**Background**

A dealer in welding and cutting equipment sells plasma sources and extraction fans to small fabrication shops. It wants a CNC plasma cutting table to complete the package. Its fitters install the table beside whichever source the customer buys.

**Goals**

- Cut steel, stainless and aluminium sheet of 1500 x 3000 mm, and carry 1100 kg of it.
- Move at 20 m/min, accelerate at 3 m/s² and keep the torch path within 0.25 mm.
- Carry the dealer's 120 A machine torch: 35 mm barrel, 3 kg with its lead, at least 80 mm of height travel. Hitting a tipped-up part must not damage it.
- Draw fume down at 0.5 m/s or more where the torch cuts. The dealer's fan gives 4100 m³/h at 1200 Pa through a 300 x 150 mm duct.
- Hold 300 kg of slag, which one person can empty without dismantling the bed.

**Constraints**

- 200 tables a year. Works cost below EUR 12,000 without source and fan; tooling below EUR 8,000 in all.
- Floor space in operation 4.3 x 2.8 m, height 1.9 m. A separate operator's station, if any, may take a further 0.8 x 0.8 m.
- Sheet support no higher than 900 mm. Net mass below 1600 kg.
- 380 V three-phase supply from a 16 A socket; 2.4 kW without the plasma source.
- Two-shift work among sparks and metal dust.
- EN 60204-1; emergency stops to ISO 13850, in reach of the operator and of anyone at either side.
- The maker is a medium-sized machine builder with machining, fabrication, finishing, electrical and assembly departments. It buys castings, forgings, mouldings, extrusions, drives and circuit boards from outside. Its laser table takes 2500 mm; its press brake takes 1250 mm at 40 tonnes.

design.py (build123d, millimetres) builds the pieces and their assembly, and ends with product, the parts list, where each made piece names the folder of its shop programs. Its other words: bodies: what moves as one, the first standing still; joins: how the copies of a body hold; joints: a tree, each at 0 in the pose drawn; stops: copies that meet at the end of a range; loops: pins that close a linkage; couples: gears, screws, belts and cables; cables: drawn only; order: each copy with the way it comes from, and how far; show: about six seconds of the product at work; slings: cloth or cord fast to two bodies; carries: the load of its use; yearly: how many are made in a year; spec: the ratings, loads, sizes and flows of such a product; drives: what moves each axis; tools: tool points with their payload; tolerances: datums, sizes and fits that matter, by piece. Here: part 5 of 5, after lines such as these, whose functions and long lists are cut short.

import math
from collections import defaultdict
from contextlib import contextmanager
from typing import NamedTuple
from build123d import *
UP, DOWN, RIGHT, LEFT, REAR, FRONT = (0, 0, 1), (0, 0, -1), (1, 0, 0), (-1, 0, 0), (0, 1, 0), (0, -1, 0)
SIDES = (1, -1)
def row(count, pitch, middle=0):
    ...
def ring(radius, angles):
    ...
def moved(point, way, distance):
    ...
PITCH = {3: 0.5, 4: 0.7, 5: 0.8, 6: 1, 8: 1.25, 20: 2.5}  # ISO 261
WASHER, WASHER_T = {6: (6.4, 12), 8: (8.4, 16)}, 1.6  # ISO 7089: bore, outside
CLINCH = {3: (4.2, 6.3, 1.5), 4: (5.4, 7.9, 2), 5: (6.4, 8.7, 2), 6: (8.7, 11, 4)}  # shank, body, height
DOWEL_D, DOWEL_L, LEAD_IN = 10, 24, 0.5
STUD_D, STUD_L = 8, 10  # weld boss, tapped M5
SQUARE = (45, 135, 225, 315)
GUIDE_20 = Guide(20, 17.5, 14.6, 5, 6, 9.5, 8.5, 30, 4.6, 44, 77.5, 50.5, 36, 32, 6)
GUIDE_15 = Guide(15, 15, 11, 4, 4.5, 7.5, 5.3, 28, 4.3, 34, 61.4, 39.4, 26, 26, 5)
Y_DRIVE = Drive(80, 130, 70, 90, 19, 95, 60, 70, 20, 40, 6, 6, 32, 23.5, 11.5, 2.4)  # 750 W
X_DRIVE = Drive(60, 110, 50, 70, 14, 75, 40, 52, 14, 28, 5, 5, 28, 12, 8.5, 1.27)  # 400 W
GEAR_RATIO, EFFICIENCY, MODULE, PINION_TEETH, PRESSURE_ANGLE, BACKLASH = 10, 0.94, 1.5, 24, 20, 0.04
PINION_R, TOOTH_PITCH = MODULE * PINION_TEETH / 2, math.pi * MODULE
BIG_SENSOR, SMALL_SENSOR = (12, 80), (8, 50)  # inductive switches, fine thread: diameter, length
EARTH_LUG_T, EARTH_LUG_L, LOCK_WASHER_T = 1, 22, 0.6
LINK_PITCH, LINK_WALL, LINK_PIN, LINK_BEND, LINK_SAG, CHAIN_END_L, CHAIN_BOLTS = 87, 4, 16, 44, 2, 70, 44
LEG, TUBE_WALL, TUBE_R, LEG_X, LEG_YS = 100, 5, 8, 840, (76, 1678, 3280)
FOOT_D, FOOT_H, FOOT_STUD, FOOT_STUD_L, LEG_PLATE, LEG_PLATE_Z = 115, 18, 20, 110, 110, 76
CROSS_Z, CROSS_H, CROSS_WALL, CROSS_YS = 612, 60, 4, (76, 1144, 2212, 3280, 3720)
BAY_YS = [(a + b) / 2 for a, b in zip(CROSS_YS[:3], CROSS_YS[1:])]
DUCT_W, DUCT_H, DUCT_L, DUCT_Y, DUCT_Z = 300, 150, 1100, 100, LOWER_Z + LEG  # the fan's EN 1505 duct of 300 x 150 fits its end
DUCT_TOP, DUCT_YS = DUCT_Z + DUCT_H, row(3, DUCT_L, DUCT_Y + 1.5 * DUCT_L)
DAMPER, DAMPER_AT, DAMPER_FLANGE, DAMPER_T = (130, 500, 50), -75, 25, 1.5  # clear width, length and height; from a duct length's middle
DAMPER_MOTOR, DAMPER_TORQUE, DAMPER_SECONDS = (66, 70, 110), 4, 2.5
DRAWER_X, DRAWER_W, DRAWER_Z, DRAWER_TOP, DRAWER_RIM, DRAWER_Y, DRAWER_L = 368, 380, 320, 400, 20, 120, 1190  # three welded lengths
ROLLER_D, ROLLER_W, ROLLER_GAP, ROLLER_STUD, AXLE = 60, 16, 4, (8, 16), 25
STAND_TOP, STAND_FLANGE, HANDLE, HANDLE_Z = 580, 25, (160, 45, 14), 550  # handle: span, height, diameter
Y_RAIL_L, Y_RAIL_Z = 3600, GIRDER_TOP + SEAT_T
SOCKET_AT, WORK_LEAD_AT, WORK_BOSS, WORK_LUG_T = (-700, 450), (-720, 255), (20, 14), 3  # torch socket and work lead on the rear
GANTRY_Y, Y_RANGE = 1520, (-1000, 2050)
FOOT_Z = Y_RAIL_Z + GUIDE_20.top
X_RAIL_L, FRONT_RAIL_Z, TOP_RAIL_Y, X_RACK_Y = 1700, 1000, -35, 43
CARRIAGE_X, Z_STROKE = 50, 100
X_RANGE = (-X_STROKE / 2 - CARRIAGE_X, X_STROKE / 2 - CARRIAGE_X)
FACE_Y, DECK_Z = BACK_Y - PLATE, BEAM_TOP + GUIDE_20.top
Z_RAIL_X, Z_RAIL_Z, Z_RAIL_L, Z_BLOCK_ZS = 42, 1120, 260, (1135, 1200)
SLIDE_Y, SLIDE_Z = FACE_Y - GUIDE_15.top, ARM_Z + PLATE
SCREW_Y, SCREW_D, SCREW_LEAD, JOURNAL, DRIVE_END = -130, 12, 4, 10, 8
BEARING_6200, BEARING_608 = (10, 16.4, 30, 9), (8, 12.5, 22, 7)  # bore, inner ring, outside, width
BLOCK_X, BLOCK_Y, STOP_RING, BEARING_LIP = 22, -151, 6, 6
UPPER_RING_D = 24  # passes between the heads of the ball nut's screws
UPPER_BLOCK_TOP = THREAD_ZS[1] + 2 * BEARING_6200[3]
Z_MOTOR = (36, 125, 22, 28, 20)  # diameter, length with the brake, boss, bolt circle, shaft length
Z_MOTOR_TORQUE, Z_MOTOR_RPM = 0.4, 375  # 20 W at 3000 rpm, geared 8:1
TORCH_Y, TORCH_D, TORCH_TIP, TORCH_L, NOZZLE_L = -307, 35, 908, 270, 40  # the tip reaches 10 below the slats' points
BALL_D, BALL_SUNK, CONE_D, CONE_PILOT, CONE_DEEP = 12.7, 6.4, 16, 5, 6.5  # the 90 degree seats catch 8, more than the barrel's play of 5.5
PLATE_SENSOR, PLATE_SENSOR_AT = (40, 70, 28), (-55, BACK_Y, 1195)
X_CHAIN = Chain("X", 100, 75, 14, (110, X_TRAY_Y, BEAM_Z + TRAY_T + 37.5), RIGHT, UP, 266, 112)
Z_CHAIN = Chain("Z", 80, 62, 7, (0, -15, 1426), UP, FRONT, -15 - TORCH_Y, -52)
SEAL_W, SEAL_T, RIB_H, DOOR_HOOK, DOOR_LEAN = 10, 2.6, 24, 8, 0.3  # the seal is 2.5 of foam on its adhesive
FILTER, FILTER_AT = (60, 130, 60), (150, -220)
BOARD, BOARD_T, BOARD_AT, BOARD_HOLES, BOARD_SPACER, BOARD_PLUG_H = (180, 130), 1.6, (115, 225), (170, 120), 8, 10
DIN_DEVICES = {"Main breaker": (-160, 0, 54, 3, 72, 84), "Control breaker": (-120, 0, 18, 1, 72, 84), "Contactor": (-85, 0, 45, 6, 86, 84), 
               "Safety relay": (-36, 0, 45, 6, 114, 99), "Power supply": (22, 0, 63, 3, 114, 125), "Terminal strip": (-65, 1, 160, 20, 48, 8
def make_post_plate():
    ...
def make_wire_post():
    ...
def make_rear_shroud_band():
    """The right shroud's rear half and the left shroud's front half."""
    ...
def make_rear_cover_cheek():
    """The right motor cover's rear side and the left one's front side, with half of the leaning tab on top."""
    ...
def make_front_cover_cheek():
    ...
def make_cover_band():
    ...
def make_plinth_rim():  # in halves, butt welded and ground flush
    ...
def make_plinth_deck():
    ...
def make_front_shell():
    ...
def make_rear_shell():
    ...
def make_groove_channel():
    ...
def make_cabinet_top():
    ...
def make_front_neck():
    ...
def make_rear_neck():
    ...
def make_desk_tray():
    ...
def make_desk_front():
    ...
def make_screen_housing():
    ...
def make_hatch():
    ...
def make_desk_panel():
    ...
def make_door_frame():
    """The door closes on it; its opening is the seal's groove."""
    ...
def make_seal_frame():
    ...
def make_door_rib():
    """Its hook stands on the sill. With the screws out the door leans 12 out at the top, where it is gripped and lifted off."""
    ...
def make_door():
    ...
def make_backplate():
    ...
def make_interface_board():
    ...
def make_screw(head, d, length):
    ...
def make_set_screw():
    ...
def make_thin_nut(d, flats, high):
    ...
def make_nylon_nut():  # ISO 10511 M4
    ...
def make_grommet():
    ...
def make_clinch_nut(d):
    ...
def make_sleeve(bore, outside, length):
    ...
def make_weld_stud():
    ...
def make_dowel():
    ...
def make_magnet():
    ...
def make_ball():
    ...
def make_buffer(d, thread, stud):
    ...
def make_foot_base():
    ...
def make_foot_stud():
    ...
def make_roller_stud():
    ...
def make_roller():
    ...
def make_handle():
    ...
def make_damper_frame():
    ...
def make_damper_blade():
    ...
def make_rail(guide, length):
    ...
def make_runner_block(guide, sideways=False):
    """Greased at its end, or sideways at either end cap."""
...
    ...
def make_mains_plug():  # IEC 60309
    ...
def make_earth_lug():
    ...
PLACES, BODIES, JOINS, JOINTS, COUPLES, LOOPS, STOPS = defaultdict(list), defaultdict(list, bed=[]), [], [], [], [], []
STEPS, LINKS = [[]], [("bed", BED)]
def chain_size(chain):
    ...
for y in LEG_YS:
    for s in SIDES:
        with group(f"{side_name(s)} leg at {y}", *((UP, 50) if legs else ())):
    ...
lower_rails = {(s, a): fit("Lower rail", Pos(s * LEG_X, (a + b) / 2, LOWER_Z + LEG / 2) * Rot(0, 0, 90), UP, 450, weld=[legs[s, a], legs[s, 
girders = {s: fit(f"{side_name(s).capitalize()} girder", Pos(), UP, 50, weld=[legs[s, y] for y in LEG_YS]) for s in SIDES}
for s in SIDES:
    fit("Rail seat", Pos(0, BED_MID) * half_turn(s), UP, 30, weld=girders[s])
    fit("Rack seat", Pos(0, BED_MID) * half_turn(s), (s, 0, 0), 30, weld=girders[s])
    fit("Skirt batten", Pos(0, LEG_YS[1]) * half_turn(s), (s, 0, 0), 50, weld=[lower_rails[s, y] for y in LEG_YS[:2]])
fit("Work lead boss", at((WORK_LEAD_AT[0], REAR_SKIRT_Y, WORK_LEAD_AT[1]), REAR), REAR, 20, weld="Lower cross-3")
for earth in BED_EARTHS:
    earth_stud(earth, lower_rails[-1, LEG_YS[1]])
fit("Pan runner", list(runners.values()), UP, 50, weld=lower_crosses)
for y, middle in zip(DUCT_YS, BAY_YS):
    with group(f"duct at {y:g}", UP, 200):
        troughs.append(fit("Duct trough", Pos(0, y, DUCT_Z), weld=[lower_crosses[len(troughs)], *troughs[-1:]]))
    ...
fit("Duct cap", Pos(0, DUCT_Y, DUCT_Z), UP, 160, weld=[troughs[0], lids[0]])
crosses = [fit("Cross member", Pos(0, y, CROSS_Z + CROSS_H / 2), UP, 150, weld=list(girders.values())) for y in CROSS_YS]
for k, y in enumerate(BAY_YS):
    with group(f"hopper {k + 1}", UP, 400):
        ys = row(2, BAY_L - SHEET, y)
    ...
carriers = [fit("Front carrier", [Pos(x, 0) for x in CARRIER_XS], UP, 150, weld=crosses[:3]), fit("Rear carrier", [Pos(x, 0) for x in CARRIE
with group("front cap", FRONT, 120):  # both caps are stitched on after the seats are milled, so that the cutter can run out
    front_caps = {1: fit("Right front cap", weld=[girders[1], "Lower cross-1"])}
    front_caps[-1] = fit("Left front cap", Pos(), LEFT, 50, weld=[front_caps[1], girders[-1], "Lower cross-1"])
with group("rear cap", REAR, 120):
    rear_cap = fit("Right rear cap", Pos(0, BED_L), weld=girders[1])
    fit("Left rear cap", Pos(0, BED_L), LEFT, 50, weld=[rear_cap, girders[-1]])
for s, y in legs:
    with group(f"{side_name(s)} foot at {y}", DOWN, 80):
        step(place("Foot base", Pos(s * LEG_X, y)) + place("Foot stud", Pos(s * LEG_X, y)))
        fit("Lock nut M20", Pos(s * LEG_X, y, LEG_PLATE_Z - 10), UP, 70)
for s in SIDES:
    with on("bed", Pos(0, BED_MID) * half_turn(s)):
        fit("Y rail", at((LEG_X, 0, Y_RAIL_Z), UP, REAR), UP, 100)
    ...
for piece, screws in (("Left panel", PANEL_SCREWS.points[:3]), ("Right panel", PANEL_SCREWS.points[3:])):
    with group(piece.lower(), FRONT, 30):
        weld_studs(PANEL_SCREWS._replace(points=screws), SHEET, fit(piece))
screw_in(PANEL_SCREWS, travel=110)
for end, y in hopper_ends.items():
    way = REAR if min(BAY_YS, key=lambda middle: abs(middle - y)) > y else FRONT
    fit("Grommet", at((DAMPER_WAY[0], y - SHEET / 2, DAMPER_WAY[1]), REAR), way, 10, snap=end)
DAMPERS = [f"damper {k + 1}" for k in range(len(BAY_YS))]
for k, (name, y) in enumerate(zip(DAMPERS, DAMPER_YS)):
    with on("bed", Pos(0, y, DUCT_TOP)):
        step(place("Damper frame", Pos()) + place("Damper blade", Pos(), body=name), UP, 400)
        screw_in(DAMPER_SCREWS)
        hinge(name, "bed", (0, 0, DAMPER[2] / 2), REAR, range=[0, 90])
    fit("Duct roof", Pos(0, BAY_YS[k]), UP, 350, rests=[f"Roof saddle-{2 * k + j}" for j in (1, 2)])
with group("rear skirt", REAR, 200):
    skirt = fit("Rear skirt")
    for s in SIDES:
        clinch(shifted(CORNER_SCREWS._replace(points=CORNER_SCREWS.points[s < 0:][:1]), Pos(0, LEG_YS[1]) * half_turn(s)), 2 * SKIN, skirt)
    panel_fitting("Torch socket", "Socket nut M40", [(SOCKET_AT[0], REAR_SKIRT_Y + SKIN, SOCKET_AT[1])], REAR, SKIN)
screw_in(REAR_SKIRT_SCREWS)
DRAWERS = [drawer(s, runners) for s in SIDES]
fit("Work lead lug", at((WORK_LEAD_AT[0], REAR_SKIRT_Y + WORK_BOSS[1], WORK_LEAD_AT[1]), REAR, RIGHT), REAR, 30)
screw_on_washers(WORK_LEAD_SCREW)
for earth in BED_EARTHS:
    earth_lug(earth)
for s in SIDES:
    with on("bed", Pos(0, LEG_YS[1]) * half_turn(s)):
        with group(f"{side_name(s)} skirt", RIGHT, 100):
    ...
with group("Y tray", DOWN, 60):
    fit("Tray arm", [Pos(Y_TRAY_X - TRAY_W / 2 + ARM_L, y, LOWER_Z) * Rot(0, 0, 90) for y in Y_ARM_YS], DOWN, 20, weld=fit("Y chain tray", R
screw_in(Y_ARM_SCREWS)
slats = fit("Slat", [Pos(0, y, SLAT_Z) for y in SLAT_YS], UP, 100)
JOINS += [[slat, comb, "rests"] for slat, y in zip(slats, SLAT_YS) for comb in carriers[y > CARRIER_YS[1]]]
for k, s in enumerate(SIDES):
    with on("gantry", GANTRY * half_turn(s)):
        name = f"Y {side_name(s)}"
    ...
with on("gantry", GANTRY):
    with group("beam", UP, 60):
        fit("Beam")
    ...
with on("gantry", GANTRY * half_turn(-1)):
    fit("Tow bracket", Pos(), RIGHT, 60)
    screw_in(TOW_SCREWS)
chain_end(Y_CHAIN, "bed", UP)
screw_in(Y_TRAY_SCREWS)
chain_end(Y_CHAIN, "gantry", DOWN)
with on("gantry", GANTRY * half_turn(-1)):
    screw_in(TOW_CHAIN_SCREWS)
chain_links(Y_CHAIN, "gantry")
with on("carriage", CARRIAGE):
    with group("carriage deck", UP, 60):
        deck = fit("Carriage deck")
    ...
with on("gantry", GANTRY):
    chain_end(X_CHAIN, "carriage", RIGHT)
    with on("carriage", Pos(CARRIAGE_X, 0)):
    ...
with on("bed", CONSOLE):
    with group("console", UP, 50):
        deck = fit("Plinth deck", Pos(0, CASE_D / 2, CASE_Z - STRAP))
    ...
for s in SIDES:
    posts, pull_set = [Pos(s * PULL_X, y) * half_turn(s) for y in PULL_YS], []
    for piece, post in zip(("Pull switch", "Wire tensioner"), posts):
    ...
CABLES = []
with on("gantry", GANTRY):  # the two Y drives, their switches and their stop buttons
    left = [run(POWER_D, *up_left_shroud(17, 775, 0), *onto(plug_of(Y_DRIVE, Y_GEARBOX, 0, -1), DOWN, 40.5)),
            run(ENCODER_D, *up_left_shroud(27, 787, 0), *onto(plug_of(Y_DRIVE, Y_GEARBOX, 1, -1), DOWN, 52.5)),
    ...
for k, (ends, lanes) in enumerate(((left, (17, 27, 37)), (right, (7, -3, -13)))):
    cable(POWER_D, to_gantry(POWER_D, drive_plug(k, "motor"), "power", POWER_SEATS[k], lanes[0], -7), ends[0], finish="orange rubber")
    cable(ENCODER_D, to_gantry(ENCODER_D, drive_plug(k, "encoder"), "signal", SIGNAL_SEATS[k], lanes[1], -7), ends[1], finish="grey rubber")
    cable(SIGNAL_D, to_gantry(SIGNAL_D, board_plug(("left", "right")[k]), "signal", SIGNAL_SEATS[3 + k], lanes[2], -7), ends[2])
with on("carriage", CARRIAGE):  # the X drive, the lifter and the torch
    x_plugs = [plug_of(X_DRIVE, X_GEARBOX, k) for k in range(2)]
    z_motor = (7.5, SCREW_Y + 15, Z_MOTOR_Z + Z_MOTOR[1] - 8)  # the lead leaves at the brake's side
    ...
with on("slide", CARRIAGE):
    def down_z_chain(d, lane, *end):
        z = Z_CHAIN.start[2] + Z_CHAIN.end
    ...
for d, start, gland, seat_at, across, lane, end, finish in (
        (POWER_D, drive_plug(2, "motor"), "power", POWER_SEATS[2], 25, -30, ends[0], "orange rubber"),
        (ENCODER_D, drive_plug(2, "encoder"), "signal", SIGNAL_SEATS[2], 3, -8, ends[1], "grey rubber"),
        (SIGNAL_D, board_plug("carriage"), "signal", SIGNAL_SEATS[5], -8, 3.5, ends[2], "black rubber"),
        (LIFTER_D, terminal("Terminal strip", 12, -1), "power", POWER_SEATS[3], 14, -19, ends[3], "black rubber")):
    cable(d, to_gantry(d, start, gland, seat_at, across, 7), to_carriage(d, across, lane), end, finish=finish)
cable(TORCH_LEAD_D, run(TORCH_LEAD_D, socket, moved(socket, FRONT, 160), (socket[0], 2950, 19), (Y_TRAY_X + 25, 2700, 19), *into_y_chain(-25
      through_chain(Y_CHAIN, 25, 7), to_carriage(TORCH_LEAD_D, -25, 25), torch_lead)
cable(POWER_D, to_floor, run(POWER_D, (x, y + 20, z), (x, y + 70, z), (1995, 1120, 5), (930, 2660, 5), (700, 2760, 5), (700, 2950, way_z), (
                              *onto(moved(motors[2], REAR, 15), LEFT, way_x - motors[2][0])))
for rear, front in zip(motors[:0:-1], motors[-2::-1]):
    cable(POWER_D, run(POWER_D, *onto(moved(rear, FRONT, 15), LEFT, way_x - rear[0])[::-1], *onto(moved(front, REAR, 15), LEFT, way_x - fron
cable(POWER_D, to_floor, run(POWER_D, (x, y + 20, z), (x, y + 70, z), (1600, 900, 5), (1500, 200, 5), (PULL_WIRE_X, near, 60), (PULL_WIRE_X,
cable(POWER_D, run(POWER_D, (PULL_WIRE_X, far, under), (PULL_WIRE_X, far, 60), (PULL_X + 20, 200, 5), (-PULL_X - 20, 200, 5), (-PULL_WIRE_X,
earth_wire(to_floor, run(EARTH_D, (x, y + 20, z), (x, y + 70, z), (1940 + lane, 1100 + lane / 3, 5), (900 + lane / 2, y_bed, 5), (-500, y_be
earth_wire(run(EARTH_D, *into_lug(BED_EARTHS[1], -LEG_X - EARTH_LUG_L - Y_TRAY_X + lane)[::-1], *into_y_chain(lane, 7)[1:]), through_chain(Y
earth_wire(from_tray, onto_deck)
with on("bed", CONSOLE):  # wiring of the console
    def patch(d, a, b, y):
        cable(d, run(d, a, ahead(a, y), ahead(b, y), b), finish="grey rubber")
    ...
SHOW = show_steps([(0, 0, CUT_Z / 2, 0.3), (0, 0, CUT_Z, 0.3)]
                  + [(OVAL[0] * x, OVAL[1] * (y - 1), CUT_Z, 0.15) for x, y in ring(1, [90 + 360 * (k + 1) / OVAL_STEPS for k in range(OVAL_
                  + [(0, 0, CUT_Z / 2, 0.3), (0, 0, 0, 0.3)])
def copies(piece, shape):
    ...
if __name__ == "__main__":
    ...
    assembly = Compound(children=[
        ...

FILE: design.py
        *copies("Rear shroud band", make_rear_shroud_band()),  # Rear shroud band
        *copies("Cover band", make_cover_band()),  # Cover band
        *copies("Front cover cheek", make_front_cover_cheek()),  # Front cover cheek
        *copies("Rear cover cheek", make_rear_cover_cheek()),  # Rear cover cheek
        *copies("Plinth deck", make_plinth_deck()),  # Plinth deck
        *copies("Plinth rim", make_plinth_rim()),  # Plinth rim
        *copies("Front shell", make_front_shell()),  # Front shell
        *copies("Door frame", make_door_frame()),  # Door frame
        *copies("Seal frame", make_seal_frame()),  # Seal frame
        *copies("Rear shell", make_rear_shell()),  # Rear shell
        *copies("Groove channel", make_groove_channel()),  # Groove channel
        *copies("Cabinet top", make_cabinet_top()),  # Cabinet top
        *copies("Front neck", make_front_neck()),  # Front neck
        *copies("Rear neck", make_rear_neck()),  # Rear neck
        *copies("Desk tray", make_desk_tray()),  # Desk tray
        *copies("Desk front", make_desk_front()),  # Desk front
        *copies("Screen housing", make_screen_housing()),  # Screen housing
        *copies("Desk panel", make_desk_panel()),  # Desk panel
        *copies("Hatch", make_hatch()),  # Hatch
        *copies("Backplate", make_backplate()),  # Backplate
        *copies("Interface board", make_interface_board()),  # Interface board
        *copies("Door", make_door()),  # Door
        *copies("Door rib", make_door_rib()),  # Door rib
        *copies("Post plate", make_post_plate()),  # Post plate
        *copies("Wire post", make_wire_post()),  # Wire post
        *copies("Foot base", make_foot_base()),  # Foot base
        *copies("Foot stud", make_foot_stud()),  # Foot stud
        *copies("Roller stud", make_roller_stud()),  # Roller stud
        *copies("Roller", make_roller()),  # Roller
        *copies("Handle", make_handle()),  # Handle
        *copies("Damper frame", make_damper_frame()),  # Damper frame
        *copies("Damper blade", make_damper_blade()),  # Damper blade
        *copies("Y rail", make_rail(GUIDE_20, Y_RAIL_L)),  # Y rail
        *copies("X rail", make_rail(GUIDE_20, X_RAIL_L)),  # X rail
        *copies("Z rail", make_rail(GUIDE_15, Z_RAIL_L)),  # Z rail
        *copies("Y runner block", make_runner_block(GUIDE_20)),  # Y runner block
        *copies("X runner block", make_runner_block(GUIDE_20, sideways=True)),  # X runner block
        *copies("Z runner block", make_runner_block(GUIDE_15)),  # Z runner block
        *copies("Rack", make_rack()),  # Rack
        *copies("Y pinion", make_pinion(Y_DRIVE)),  # Y pinion
        *copies("Y gearbox", make_gearbox(Y_DRIVE)),  # Y gearbox
        *copies("Y gearbox output", make_gearbox_output(Y_DRIVE)),  # Y gearbox output
        *copies("Y gearbox input", make_gearbox_input(Y_DRIVE)),  # Y gearbox input
        *copies("Y servo", make_servo(Y_DRIVE)),  # Y servo
        *copies("Y servo rotor", make_servo_rotor(Y_DRIVE)),  # Y servo rotor
        *copies("X pinion", make_pinion(X_DRIVE)),  # X pinion
        *copies("X gearbox", make_gearbox(X_DRIVE)),  # X gearbox
        *copies("X gearbox output", make_gearbox_output(X_DRIVE)),  # X gearbox output
        *copies("X gearbox input", make_gearbox_input(X_DRIVE)),  # X gearbox input
        *copies("X servo", make_servo(X_DRIVE)),  # X servo
        *copies("X servo rotor", make_servo_rotor(X_DRIVE)),  # X servo rotor
        *copies("Y buffer", make_buffer(20, 6, 18)),  # Y buffer
        *copies("X buffer", make_buffer(15, 4, 10)),  # X buffer
        *copies("Ball screw", make_ball_screw()),  # Ball screw
        *copies("Ball nut", make_ball_nut()),  # Ball nut
        *copies("Bearing 6200 outer", make_outer_ring(BEARING_6200)),  # Bearing 6200 outer
        *copies("Bearing 6200 inner", make_inner_ring(BEARING_6200)),  # Bearing 6200 inner
        *copies("Bearing 608 outer", make_outer_ring(BEARING_608)),  # Bearing 608 outer
        *copies("Bearing 608 inner", make_inner_ring(BEARING_608)),  # Bearing 608 inner
        *copies("Stop ring", make_sleeve(SCREW_D + 1, 28, STOP_RING)),  # Stop ring
        *copies("Upper stop ring", make_sleeve(SCREW_D + 1, UPPER_RING_D, STOP_RING)),  # Upper stop ring
        *copies("Coupling", make_coupling()),  # Coupling
        *copies("Z motor", make_z_motor()),  # Z motor
        *copies("Z motor shaft", make_z_motor_shaft()),  # Z motor shaft
        *copies("Torch", make_torch()),  # Torch
        *copies("Torch nozzle", make_torch_nozzle()),  # Torch nozzle
        *copies("Ball", make_ball()),  # Ball
        *copies("Magnet", make_magnet()),  # Magnet
        *copies("Chain link", make_chain_link(X_CHAIN)),  # Chain link
        *copies("Chain fixed end", make_chain_link(X_CHAIN, "fixed")),  # Chain fixed end
        *copies("Chain moving end", make_chain_link(X_CHAIN, "moving")),  # Chain moving end
        *copies("Small chain link", make_chain_link(Z_CHAIN)),  # Small chain link
        *copies("Small chain fixed end", make_chain_link(Z_CHAIN, "fixed")),  # Small chain fixed end
        *copies("Small chain moving end", make_chain_link(Z_CHAIN, "moving")),  # Small chain moving end
        *copies("Limit switch M12", make_sensor(*BIG_SENSOR)),  # Limit switch M12
        *copies("Limit switch M8", make_sensor(*SMALL_SENSOR)),  # Limit switch M8
        *copies("Sensor box", make_sensor_box()),  # Sensor box
        *copies("Plate sensor", make_eared_case(PLATE_SENSOR)),  # Plate sensor
        *copies("Stop button", make_panel_front(22, [(14.75, 0), (14.75, 11), (11, 11), (11, 20), (20, 22), (20, 33), (14, 39)])),  # Stop button
        *copies("Stop contacts", make_contact_block((30, 38, 45))),  # Stop contacts
        *copies("Pull switch", make_pull_switch()),  # Pull switch
        *copies("Wire tensioner", make_wire_tensioner()),  # Wire tensioner
        *copies("Pull wire", make_pull_wire()),  # Pull wire
        *copies("Push button", make_panel_front(22, [(13.5, 0), (13.5, 1.5), (11.5, 2.5), (11.5, 1.5)])),  # Push button
        *copies("Button contacts", make_contact_block((30, 36, 50))),  # Button contacts
        *copies("Main switch", make_main_switch()),  # Main switch
        *copies("Main switch contacts", make_contact_block((52, 60, 60))),  # Main switch contacts
        *copies("Gland M25", make_panel_front(25, [(17, 0), (17, 6), (15, 6), (15, 24), (10, 28)], 15)),  # Gland M25
        *copies("Gland nut M25", make_thin_nut(25, 32, 6)),  # Gland nut M25
        *copies("Gland M40", make_panel_front(40, [(26, 0), (26, 8), (24, 8), (24, 34), (18, 40)], 30)),  # Gland M40
        *copies("Gland nut M40", make_thin_nut(40, 50, 7)),  # Gland nut M40
        *copies("Source socket", make_panel_front(25, [(16, 0), (16, 3), (12, 3), (12, 14)])),  # Source socket
        *copies("Socket nut M25", make_thin_nut(25, 30, 4)),  # Socket nut M25
        *copies("Torch socket", make_panel_front(40, [(27, 0), (27, 5), (21, 5), (21, 28)])),  # Torch socket
        *copies("Socket nut M40", make_thin_nut(40, 50, 6)),  # Socket nut M40
        *copies("Work lead lug", make_work_lug()),  # Work lead lug
        *copies("Work lead boss", make_sleeve(8, *WORK_BOSS)),  # Work lead boss
        *copies("Grommet", make_grommet()),  # Grommet
        *copies("Mains plug", make_mains_plug()),  # Mains plug
        *copies("Earth stud", make_weld_stud()),  # Earth stud
        *copies("Earth lug", make_earth_lug()),  # Earth lug
        *copies("Earth lock washer", make_sleeve(5.3, 10, LOCK_WASHER_T)),  # Earth lock washer
        *copies("Fan", make_fan()),  # Fan
        *copies("Fan guard", make_fan_guard()),  # Fan guard
        *copies("Filter grille", make_filter_grille()),  # Filter grille
        *copies("Filter mat", make_filter_mat()),  # Filter mat
        *copies("Door seal", make_door_seal()),  # Door seal
        *copies("Controller", make_controller()),  # Controller
        *copies("Screen", make_screen()),  # Screen
        *copies("Height controller", make_keypad()),  # Height controller
        *copies("Servo drive", make_amplifier()),  # Servo drive
        *copies("Mains filter", make_eared_case(FILTER)),  # Mains filter
        *copies("Wire duct", make_wire_duct()),  # Wire duct
        *copies("DIN rail", make_din_rail()),  # DIN rail
        *copies("Main breaker", make_din_device(*DIN_DEVICES["Main breaker"][2:])),  # Main breaker
        *copies("Control breaker", make_din_device(*DIN_DEVICES["Control breaker"][2:])),  # Control breaker
        *copies("Contactor", make_din_device(*DIN_DEVICES["Contactor"][2:])),  # Contactor
        *copies("Safety relay", make_din_device(*DIN_DEVICES["Safety relay"][2:])),  # Safety relay
        *copies("Power supply", make_din_device(*DIN_DEVICES["Power supply"][2:])),  # Power supply
        *copies("Terminal strip", make_din_device(*DIN_DEVICES["Terminal strip"][2:])),  # Terminal strip
        *copies("Board spacer", make_sleeve(3.2, 6, BOARD_SPACER)),  # Board spacer
        *copies("Weld stud", make_weld_stud()),  # Weld stud
        *copies("Dowel", make_dowel()),  # Dowel
        *copies("Set screw", make_set_screw()),  # Set screw
        *copies("Nut M20", make_thin_nut(20, 30, 18)),  # Nut M20
        *copies("Nylon nut M4", make_nylon_nut()),  # Nylon nut M4
        *copies("Washer M6", make_sleeve(*WASHER[6], WASHER_T)),  # Washer M6
        *copies("Washer M8", make_sleeve(*WASHER[8], WASHER_T)),  # Washer M8
        *copies("Lock nut M20", make_thin_nut(20, 30, 10)),  # Lock nut M20
        *copies("Lock nut M12x1", make_thin_nut(12, 18, 6)),  # Lock nut M12x1
        *copies("Lock nut M10x1", make_thin_nut(10, 16, 5)),  # Lock nut M10x1
        *copies("Lock nut M8x1", make_thin_nut(8, 13, 4)),  # Lock nut M8x1
        *copies("Clinch nut M3", make_clinch_nut(3)),  # Clinch nut M3
        *copies("Clinch nut M4", make_clinch_nut(4)),  # Clinch nut M4
        *copies("Clinch nut M5", make_clinch_nut(5)),  # Clinch nut M5
        *copies("Clinch nut M6", make_clinch_nut(6)),  # Clinch nut M6
        *copies("Button screw M4x8", make_screw("button", 4, 8)),  # Button screw M4x8
        *copies("Button screw M4x10", make_screw("button", 4, 10)),  # Button screw M4x10
        *copies("Button screw M4x25", make_screw("button", 4, 25)),  # Button screw M4x25
        *copies("Button screw M4x35", make_screw("button", 4, 35)),  # Button screw M4x35
        *copies("Button screw M5x8", make_screw("button", 5, 8)),  # Button screw M5x8
        *copies("Button screw M5x10", make_screw("button", 5, 10)),  # Button screw M5x10
        *copies("Button screw M5x12", make_screw("button", 5, 12)),  # Button screw M5x12
        *copies("Button screw M5x16", make_screw("button", 5, 16)),  # Button screw M5x16
        *copies("Button screw M6x12", make_screw("button", 6, 12)),  # Button screw M6x12
        *copies("Cap screw M3x8", make_screw("cap", 3, 8)),  # Cap screw M3x8
        *copies("Cap screw M3x12", make_screw("cap", 3, 12)),  # Cap screw M3x12
        *copies("Cap screw M3x16", make_screw("cap", 3, 16)),  # Cap screw M3x16
        *copies("Cap screw M4x10", make_screw("cap", 4, 10)),  # Cap screw M4x10
        *copies("Cap screw M4x20", make_screw("cap", 4, 20)),  # Cap screw M4x20
        *copies("Cap screw M4x25", make_screw("cap", 4, 25)),  # Cap screw M4x25
        *copies("Cap screw M5x12", make_screw("cap", 5, 12)),  # Cap screw M5x12
        *copies("Cap screw M5x16", make_screw("cap", 5, 16)),  # Cap screw M5x16
        *copies("Cap screw M5x20", make_screw("cap", 5, 20)),  # Cap screw M5x20
        *copies("Cap screw M5x30", make_screw("cap", 5, 30)),  # Cap screw M5x30
        *copies("Cap screw M5x60", make_screw("cap", 5, 60)),  # Cap screw M5x60
        *copies("Cap screw M6x16", make_screw("cap", 6, 16)),  # Cap screw M6x16
        *copies("Cap screw M6x20", make_screw("cap", 6, 20)),  # Cap screw M6x20
        *copies("Cap screw M6x25", make_screw("cap", 6, 25)),  # Cap screw M6x25
        *copies("Cap screw M6x30", make_screw("cap", 6, 30)),  # Cap screw M6x30
        *copies("Cap screw M8x16", make_screw("cap", 8, 16)),  # Cap screw M8x16
        *copies("Cap screw M8x25", make_screw("cap", 8, 25)),  # Cap screw M8x25
        *copies("Cap screw M8x30", make_screw("cap", 8, 30)),  # Cap screw M8x30
        *copies("Cap screw M8x35", make_screw("cap", 8, 35)),  # Cap screw M8x35
    ])


# ---------------------------------------------------------------- the product
FRAME_PAINT, GREY, WHITE, DARK = "#e2e3e5 paint", "#b4b5b8 paint", "#f6f6f7 paint", "#7d7e80 paint"


def made(material, finish, names):
    return {name: {"folder": name.lower().replace(" ", "_"), "material": material, "finish": finish} for name in names.split(", ")}


def bought(name, finish, grams, material=None, threads=None):
    return {"bought": name, "finish": finish, "grams": grams, **({"material": material} if material else {}), **({"threads": threads} if threads else {})}


def thread(points, way, d, length, male=False, pitch=None):
    return [{"male": male, "d": d, "pitch": pitch or PITCH[d], "from": list(p), "to": list(moved(p, way, length))} for p in points]


def guide_pieces(axis, guide, length, grams_a_metre, block_grams):
    name = f"profile rail guide {guide.width}, {length} long, with two runner blocks and their grease nipples"
    return {f"{axis} rail": bought(name, "steel", round(grams_a_metre * length / 1000), "bearing steel 100Cr6"),
            f"{axis} runner block": bought(name, "steel", block_grams, "bearing steel 100Cr6", thread([(x, y, guide.top) for x in row(2, guide.along) for y in row(2, guide.across)], DOWN, guide.screw, guide.deep))}


def drive_pieces(axis, drive, watts, grams):
    gearbox, motor = f"planetary gearbox {drive.flange} mm, {GEAR_RATIO}:1, with clamp hub", f"AC servo motor {drive.flange} mm, 220 V, {watts} W, {drive.torque} N m, 3000 rpm, with 17-bit encoder"
    holes_in = thread([(x, y, 0) for x, y in ring(drive.circle / 2, SQUARE)], DOWN, drive.screw, 15) + thread([(x, y, -drive.gearbox_l) for x, y in ring(drive.motor_circle / 2, SQUARE)], UP, drive.screw, 15)
    return {f"{axis} gearbox": bought(gearbox, "aluminium", grams[0], threads=holes_in), f"{axis} gearbox output": bought(gearbox, "steel", grams[1]), f"{axis} gearbox input": bought(gearbox, "steel", grams[2]),
            f"{axis} servo": bought(motor, "black paint", grams[3]), f"{axis} servo rotor": bought(motor, "steel", grams[4]),
            f"{axis} pinion": bought(RACK_SET, "blackened steel", grams[5], "steel C45", thread([(drive.hub / 2, 0, drive.teeth_at - drive.hub_l / 2)], LEFT, 5, drive.hub / 2 - key_top(drive)))}


def chain_pieces(chain, grams):
    name = f"cable chain {chain.width} x {chain.height}, pitch {LINK_PITCH}, with end brackets and their brass inserts"
    inserts = [t for s in SIDES for t in thread([(LINK_PITCH / 2, y, s * chain.height / 2) for y in row(2, CHAIN_BOLTS)], (0, 0, -s), 5, 9)]
    return {f"{chain_size(chain)} {part}": bought(name, "#c4c5c8 plastic", grams, "PA6-GF30", inserts if "end" in part else None) for part in ("link", "fixed end", "moving end")}


def fitting_pieces(front, rear, name, d, finish, grams, nut_h=None):
    inner = thread([(0, 0, 0)], UP if nut_h else DOWN, d, nut_h or 13, pitch=1.5)
    return {front: bought(name, finish, grams[0], threads=thread([(0, 0, 0)], DOWN, d, 14, True, 1.5)), rear: bought(name, "black plastic", grams[1], threads=inner)}


RACK_SET = f"rack and pinion set, module {MODULE}, {PINION_TEETH} teeth, hardened and ground"
BALL_SCREW, Z_GEAR_MOTOR = "ball screw 1204 with flanged nut, ends machined", f"DC gear motor 36 x {Z_MOTOR[1]}, 24 V 1.2 A, {Z_MOTOR_RPM} rpm, {Z_MOTOR_TORQUE} N m, with spring-applied brake 24 V 5 W, 0.1 N m on the motor's shaft"
FOOT, TORCH, CONTROLLER = "levelling foot M20 x 110, base 115", "plasma machine torch 120 A, 35 mm barrel, with ohmic shield", "CNC cutting controller 24 V 40 W with 14 inch touch screen"
ROLLER = f"stud roller {ROLLER_D} x {ROLLER_W}, M{ROLLER_STUD[0]}, on a sealed ball bearing, 1500 N"
ZONE_DAMPER = f"duct damper {DAMPER[1]} x {DAMPER[0]} with geared actuator 24 V 13 W, {DAMPER_TORQUE} N m, 90 degrees in {DAMPER_SECONDS} s"
PULL_SET = "emergency stop pull-wire set: latching switch with two break contacts that trips on a pull and on a broken wire, tensioner, 4 mm wire with a ferrule crimped on each end"
PIECES = {
    **made("mild steel S235", FRAME_PAINT, "Leg plate, Leg, Rear leg, Lower cross, Lower rail, Right girder, Left girder, Cross member, Rail seat, Rack seat, Skirt batten, "
           "Pan runner, Pan axle, Tray arm, Y chain tray, X chain tray, Front carrier, Rear carrier, Post plate, Wire post"),
    **made("steel DC01", FRAME_PAINT, "Hopper end, Hopper side, Duct trough, Duct lid, Duct cap, Roof saddle, Slag pan, Pan front, Pan stand"),
    **made("mild steel S235", "#232325 steel", "Slat, Duct roof"),
    **made("mild steel S235", "zinc steel", "Pan stop"),
    **made("steel DC01", GREY, "Right front cap, Left front cap, Right rear cap, Left rear cap, Shroud wall, Shroud stay, Front shroud band, Rear shroud band, Beam end plate, "
           "Tow bracket, Bellows frame, Carriage roof, Left carriage side, Right carriage side, Service lid, Chain riser"),
    **made("mild steel S235", GREY, "Side border, Border lip, Chain hood, Chain collar"),
    **made("steel DC01", WHITE, "Left panel, Right panel, Rear skirt, Middle skirt, Leading skirt, Trailing skirt, Cover band, Front cover cheek, Rear cover cheek, Head cover, Plinth deck, Plinth rim, "
           "Front shell, Rear shell, Groove channel, Cabinet top, Front neck, Rear neck, Desk tray, Desk front, Screen housing, Hatch, Door, Door rib"),
    **made("steel DC01", DARK, "Desk panel, Door frame, Seal frame"),
    **made("aluminium 6061-T6", "aluminium", "Gantry foot, Upright, Y motor plate, Beam seat, Y end stop, X end stop, Carriage deck, X motor plate, Jack lug, X striker, Carriage face, Lower bearing block, "
           "Upper bearing block, Torch arm, Z motor bracket, Z slide, Torch clamp"),
    **made("aluminium 6063-T6", "aluminium", "Beam"),
    **made("steel DC01", "zinc steel", "Bearing cap, Z flag, Pinion guard, Splash guard"),
    **made("galvanised steel DX51D", "zinc steel", "Backplate"),
    **made("steel C45", "blackened steel", "Bearing spacer"),
    **made("acrylic", "#55565a plastic", "Head window"),
    **made("FR4", "green plastic", "Interface board"),
    **{name: {"bought": f"{'ISO4762' if name.startswith('Cap') else 'ISO7380'} {name.split()[-1]}"} for name in PLACES if name.startswith(("Cap screw", "Button screw"))},
    **{f"Lock nut {size}": {"bought": f"ISO4035 {size}"} for size in ("M20", "M12x1", "M10x1", "M8x1")},
    "Nut M20": {"bought": "ISO4032 M20"}, "Nylon nut M4": {"bought": "ISO10511 M4"}, **{f"Washer M{d}": {"bought": f"ISO7089 M{d}"} for d in WASHER},
    **{f"Clinch nut M{d}": {"bought": f"CLINCH M{d}"} for d in CLINCH},
    **{f"Bearing {size} {part}": {"bought": f"BEARING {size}"} for size in (6200, 608) for part in ("inner", "outer")},
    "Set screw": {"bought": "ISO4026 M5x5"}, "Dowel": {"bought": f"ISO2338 {DOWEL_D}x{DOWEL_L}"}, "Ball": {"bought": f"BALL {BALL_D}"}, "Magnet": {"bought": "MAGNET 12x4"},
    **{name: bought("tapped weld boss M5, 8 x 10, flange 16", "steel", 3.8, "mild steel S235", thread([(0, 0, 0)], UP, 5, STUD_L - 1)) for name in ("Weld stud", "Earth stud")},
    "Earth lug": bought("crimp ring lug 4 mm2, M5", "tin", 2, "copper"), "Earth lock washer": bought("toothed lock washer DIN 6797 M5", "zinc steel", 0.25),
    "Work lead boss": bought("tapped weld boss M8, 20 x 14", "steel", 29, "mild steel S235", thread([(0, 0, 0)], UP, 8, WORK_BOSS[1])),
    "Grommet": {**bought("rubber grommet for a 40 mm hole, 40 x 32, 2 mm panel", "black rubber", 7, "rubber"), "flexible": True},
    "Board spacer": bought("spacer sleeve 3.2 x 6 x 8", "white plastic", 0.2, "PA6"),
    "Foot base": bought(FOOT, "#5c9fd6 paint", 950, "cast iron"),
    "Foot stud": bought(FOOT, "zinc steel", 290, "steel C45", thread([(0, 0, FOOT_H)], UP, FOOT_STUD, FOOT_STUD_L, True)),
    "Roller stud": bought(ROLLER, "steel", 35, "steel C45", thread([(0, 0, 0)], DOWN, *ROLLER_STUD, True)), "Roller": bought(ROLLER, "steel", 320, "steel C45"),
    "Handle": bought(f"bow handle {HANDLE[0]}, M6", "aluminium", 95, "aluminium 6061-T6", thread([(x, 0, 0) for x in row(2, HANDLE[0])], UP, 6, 14)),
    "Damper frame": bought(ZONE_DAMPER, "zinc steel", 2000), "Damper blade": bought(ZONE_DAMPER, "zinc steel", 800),
    **guide_pieces("Y", GUIDE_20, Y_RAIL_L, 2210, 300), **guide_pieces("X", GUIDE_20, X_RAIL_L, 2210, 300), **guide_pieces("Z", GUIDE_15, Z_RAIL_L, 1450, 180),
    "Rack": bought(RACK_SET, "steel", 1800, "steel C45"),
    **drive_pieces("Y", Y_DRIVE, 750, (1500, 450, 150, 2000, 700, 130)), **drive_pieces("X", X_DRIVE, 400, (650, 180, 70, 1000, 300, 140)),
    "Y buffer": bought("rubber buffer 20 x 15, M6", "black rubber", 12, "rubber NR", thread([(0, 0, 0)], DOWN, 6, 18, True)),
    "X buffer": bought("rubber buffer 15 x 15, M4", "black rubber", 6, "rubber NR", thread([(0, 0, 0)], DOWN, 4, 10, True)),
    "Stop ring": bought("buffer ring 13 x 28 x 6", "black rubber", 3.5, "rubber NBR"),
    "Upper stop ring": bought("buffer ring 13 x 24 x 6", "black rubber", 2.3, "rubber NBR"),
    "Ball screw": bought(BALL_SCREW, "steel", 165, "bearing steel 100Cr6", thread([(0, 0, UPPER_BLOCK_TOP + 2)], UP, JOURNAL, 16, True, 1)),
    "Ball nut": bought(BALL_SCREW, "steel", 150, "bearing steel 100Cr6"),
    "Coupling": bought("beam coupling 20 x 25, bores 8 and 8, with clamp hubs", "aluminium", 17),
    "Z motor": bought(Z_GEAR_MOTOR, "steel", 500, threads=thread([(x, y, 0) for x, y in ring(Z_MOTOR[3] / 2, SQUARE)], UP, 3, 7)), "Z motor shaft": bought(Z_GEAR_MOTOR, "steel", 20),
    "Torch": bought(TORCH, "black plastic", 650), "Torch nozzle": bought(TORCH, "copper", 90, "copper"),
    **{f"{side} bellows": bought("folded way cover 219 x 183, opens to 1850, spark proof", "#262626 fabric", 900, "fabric") for side in ("Left", "Right")},
    **chain_pieces(X_CHAIN, 150), **chain_pieces(Z_CHAIN, 110),
    **{f"Limit switch M{d}": bought(f"inductive proximity switch M{d} x 1, 24 V, PNP, {reach} mm on all metals", "nickel", d * length // 25, threads=thread([(0, 0, 0)], UP, d, length - 2, True, 1))
       for (d, length), reach in ((BIG_SENSOR, 4), (SMALL_SENSOR, 2))},
    "Sensor box": bought("sensor distributor box 24 V, eight keyed 4-pole M8 sockets, 19-pole M16 trunk socket", "black plastic", 120),
    "Plate sensor": bought("ohmic plate sensor 24 V, PNP, isolated against the arc", "black plastic", 90),
    **fitting_pieces("Stop button", "Stop contacts", "emergency stop button 22 mm, two break contacts", 22, "red plastic", (35, 45)),
    **fitting_pieces("Push button", "Button contacts", "push button 22 mm, one make contact", 22, "black plastic", (15, 35)),
    **fitting_pieces("Main switch", "Main switch contacts", "main switch 400 V 25 A, three poles, lockable", 22, "red plastic", (60, 130)),
    **fitting_pieces("Gland M25", "Gland nut M25", "cable gland M25 with lock nut", 25, "grey plastic", (18, 4), 6),
    **fitting_pieces("Gland M40", "Gland nut M40", "cable gland M40 with multiple seal and lock nut", 40, "grey plastic", (55, 9), 7),
    **fitting_pieces("Source socket", "Socket nut M25", "keyed panel socket, 14 poles, for the plasma source's control lead", 25, "black plastic", (25, 4), 4),
    **fitting_pieces("Torch socket", "Socket nut M40", "central torch connector 120 A with air passage", 40, "black plastic", (160, 9), 6),
    "Work lead lug": bought("angled cable lug 35 mm2, M8", "copper", 22, "copper"),
    "Mains plug": bought("CEE plug 400 V 16 A, five poles", "red plastic", 190),
    "Pull switch": bought(PULL_SET, "yellow plastic", 350), "Pull wire": bought(PULL_SET, "red plastic", 150), "Wire tensioner": bought(PULL_SET, "aluminium", 150),

    "Fan": bought("axial fan 140 x 140 x 25, 24 V 4 W, 155 m3/h, closed corners", "black plastic", 196), "Fan guard": bought("wire finger guard for a 140 mm fan", "black paint", 45, "steel"),
    "Filter grille": bought("louvred filter grille 204 x 204, IP54", "light grey plastic", 260, "ABS"), "Filter mat": bought("filter mat G3, 164 x 164 x 10", "white felt", 8, "felt"),
    "Door seal": bought(f"self-adhesive EPDM foam tape {SEAL_W} x 2.5", "black foam", 10, "foam"),
    "Controller": bought(CONTROLLER, "black paint", 3200), "Screen": bought(CONTROLLER, "#a9e4f7 plastic", 400),
    "Height controller": bought("arc voltage height controller 24 V with separately fed 3 A motor bridge and brake output", DARK, 300, threads=thread([(x, 0, 0) for x in row(2, 180)], UP, 4, 9)),
    "Servo drive": bought("AC servo drive 220 V 750 W, 13 A peak", "dark grey plastic", 1200),
    "Mains filter": bought("mains filter 400 V 16 A, three phases and neutral", "aluminium", 800),
    "Power supply": bought("power supply 230 V to 24 V 10 A, 240 W, rail clip", "aluminium", 1000),
    "Wire duct": bought("slotted wire duct 40 x 50", "grey plastic", 150, "PVC"), "DIN rail": bought("DIN rail 35 x 7.5", "zinc steel", 85),
    "Main breaker": bought("circuit breaker 400 V C16, three poles, rail clip", "white plastic", 340), "Control breaker": bought("circuit breaker 230 V C4, rail clip", "white plastic", 115),
    "Contactor": bought("contactor 400 V 18 A, four poles and mirror contact, coil 24 V, rail clip", "grey plastic", 490), "Safety relay": bought("safety relay 24 V, two channels, monitored reset, rail clip", "yellow plastic", 300),
    "Terminal strip": bought("terminal strip 20 x 4 mm2 with earth terminals, rail clip", "grey plastic", 220),
}


def slide(name, carrier, body, point, axis, travel):
    return {"name": name, "type": "slide", "on": carrier, "moves": body, "at": list(point), "axis": list(axis), "range": list(travel)}


def rack_drive(axis, drive, motors):
    """The servo drives limit the torque to twice the rated one."""
    force = round(motors * drive.torque * GEAR_RATIO * EFFICIENCY / PINION_R * 1000)
    return {"joint": axis, "by": [f"{axis} servo-1", f"{axis} servo rotor-1"], "rated": force, "peak": 2 * force, "speed": 333}


Z_FORCE = round(0.85 * 2 * math.pi * Z_MOTOR_TORQUE / SCREW_LEAD * 1000)
product = {
    "name": "Gantry CNC plasma cutting table 1500 x 3000",
    "yearly": 200,
    "pieces": PIECES,
    "bodies": dict(BODIES),
    "joins": JOINS,
    "tolerances": {"together": [["Gantry foot", "Upright"], ["Upright", "Beam seat"], ["Beam seat", "Beam"], ["Carriage deck", "Carriage face"]]},  # their dowel holes
    "joints": [slide("Y", "bed", "gantry", (LEG_X, GANTRY_Y, FOOT_Z), REAR, Y_RANGE),
               slide("X", "gantry", "carriage", (CARRIAGE_X, GANTRY_Y + TOP_RAIL_Y, DECK_Z), RIGHT, X_RANGE),
               slide("Z", "carriage", "slide", (CARRIAGE_X, GANTRY_Y + SLIDE_Y, Z_BLOCK_ZS[0]), UP, (-Z_STROKE, 0)), *DRAWERS, *JOINTS],
    "stops": STOPS,
    "loops": LOOPS,
    "couples": COUPLES,
    "slings": [[f"{side} bellows-1", "gantry", "carriage"] for side in ("Left", "Right")],
    "drives": [rack_drive("Y", Y_DRIVE, 2),
               rack_drive("X", X_DRIVE, 1),
               {"joint": "Z", "by": ["Z motor-1", "Z motor shaft-1"], "rated": Z_FORCE, "peak": 2 * Z_FORCE, "speed": Z_MOTOR_RPM * SCREW_LEAD / 60},
               *[{"joint": name, "by": [f"Damper frame-{k + 1}", f"Damper blade-{k + 1}"], "rated": DAMPER_TORQUE, "peak": DAMPER_TORQUE, "speed": 90 / DAMPER_SECONDS} for k, name in enumerate(DAMPERS)]],
    "tools": [{"on": "Torch nozzle-1", "at": [CARRIAGE_X, GANTRY_Y + TORCH_Y, TORCH_TIP], "payload_kg": 3}],
    # Rails and leads
    # 380 V, three phases, 16 A: plug, main switch, C16 breaker, filter, contactor; one phase and neutral (220 V, 5 A) to each of the three servo drives.
    # 220 V, 1.2 A: filter, C4 breaker, power supply.
    # 24 V, 10 A, from the power supply over the terminal strip: controller 1.7 A, fan 0.2 A, safety relay and contactor coil 0.4 A, interface board with sensors and the height controller's logic 0.6 A.
    # Switched 24 V, over the contactor's fourth pole and the terminal strip: bridge of the height controller 3 A peak, its brake output 0.2 A, three dampers 1.7 A.
    # Y left, Y right and X servo: drives 1, 2 and 3, each by an orange 4 x 1.5 mm2 motor cable (13 A peak) and a grey encoder cable. No servo has a brake.
    # Z motor and its brake: bridge and brake output of the height controller, over the terminal strip and a 4 x 0.75 mm2 cable. The controller commands it over the interface board
    #   by up, down, probe, auto and fire; it answers with ready, and gets the arc voltage, arc OK, both Z switches and the plate sensor.
    # Four Y, two X and two Z limit switches, three torch seat switches and the plate sensor: three sensor boxes, three black 12-core trunk cables, inputs of the interface board.
    #   The seat switches are in series there: any one of them stops the program. The plate sensor finds the sheet by the torch's shield, against the carriage's earth.
    # Stop buttons, two channels each: the console's directly, the gantry's two over their boxes and the board, in series to the safety relay.
    #   The two pull switches are in the same series, by a 5 x 1 mm2 cable that is looped on from the right one to the left one.
    #   At a box, each contact lies between pins 2 and 4 of its own socket, apart from the sensors' supply, and has two cores of the trunk.
    #   It drops the contactor (servo drives, Z bridge and brake coil, dampers) and ENABLED (torch start); the controller sees ENABLED fall, clears FIRE and halts the program.
    #   It closes again only by the reset button on the console's left side, in series with the contactor's mirror contact.
    # Four push buttons: inputs of the controller, over the interface board. Fan: terminal strip. Dampers: three outputs of the controller, terminal strip, one 5 x 1 mm2 cable.
    # Earth, 4 mm2, one wire a stud: mains lead to cabinet; cabinet to backplate, to door and to bed; bed to gantry; gantry to carriage.
    #   Drives, filter and power supply have an earth core to the earth terminals on the backplate, and each motor cable has its own.
    # Air, 6 bar, comes with the arc's current through the torch socket and the torch lead; the plasma source has the valve.
    # Fume is drawn down between the slats of the bay that is cut, under the roof's eaves and through its damper into the duct:
    #   a separate fan at the rear takes 4100 m3/h at 1200 Pa, which is 0.75 m/s over an uncovered bay.
    # Arc, 120 A from the separate plasma source: torch socket, torch lead through the three chains, torch; back by the slats, the frame and the work lead lug.
    "cables": CABLES,
    "order": STEPS[0],
    "show": SHOW,
    "carries": [{"on": slats[2:-9], "newtons": 10800}],
    "spec": {"grams": 1270000, "volts": 380, "watts": 2400,
             "flows": [{"of": "air", "bar": 0.012, "in": [DRAWER_X, y, CROSS_Z], "out": [0, DUCT_YS[-1] + DUCT_L / 2 - 10, DUCT_Z + DUCT_H / 2],
                        "open": {name: 90}, "shut": {name: 0}, "bore": 50} for name, y in zip(DAMPERS, BAY_YS)]},
}
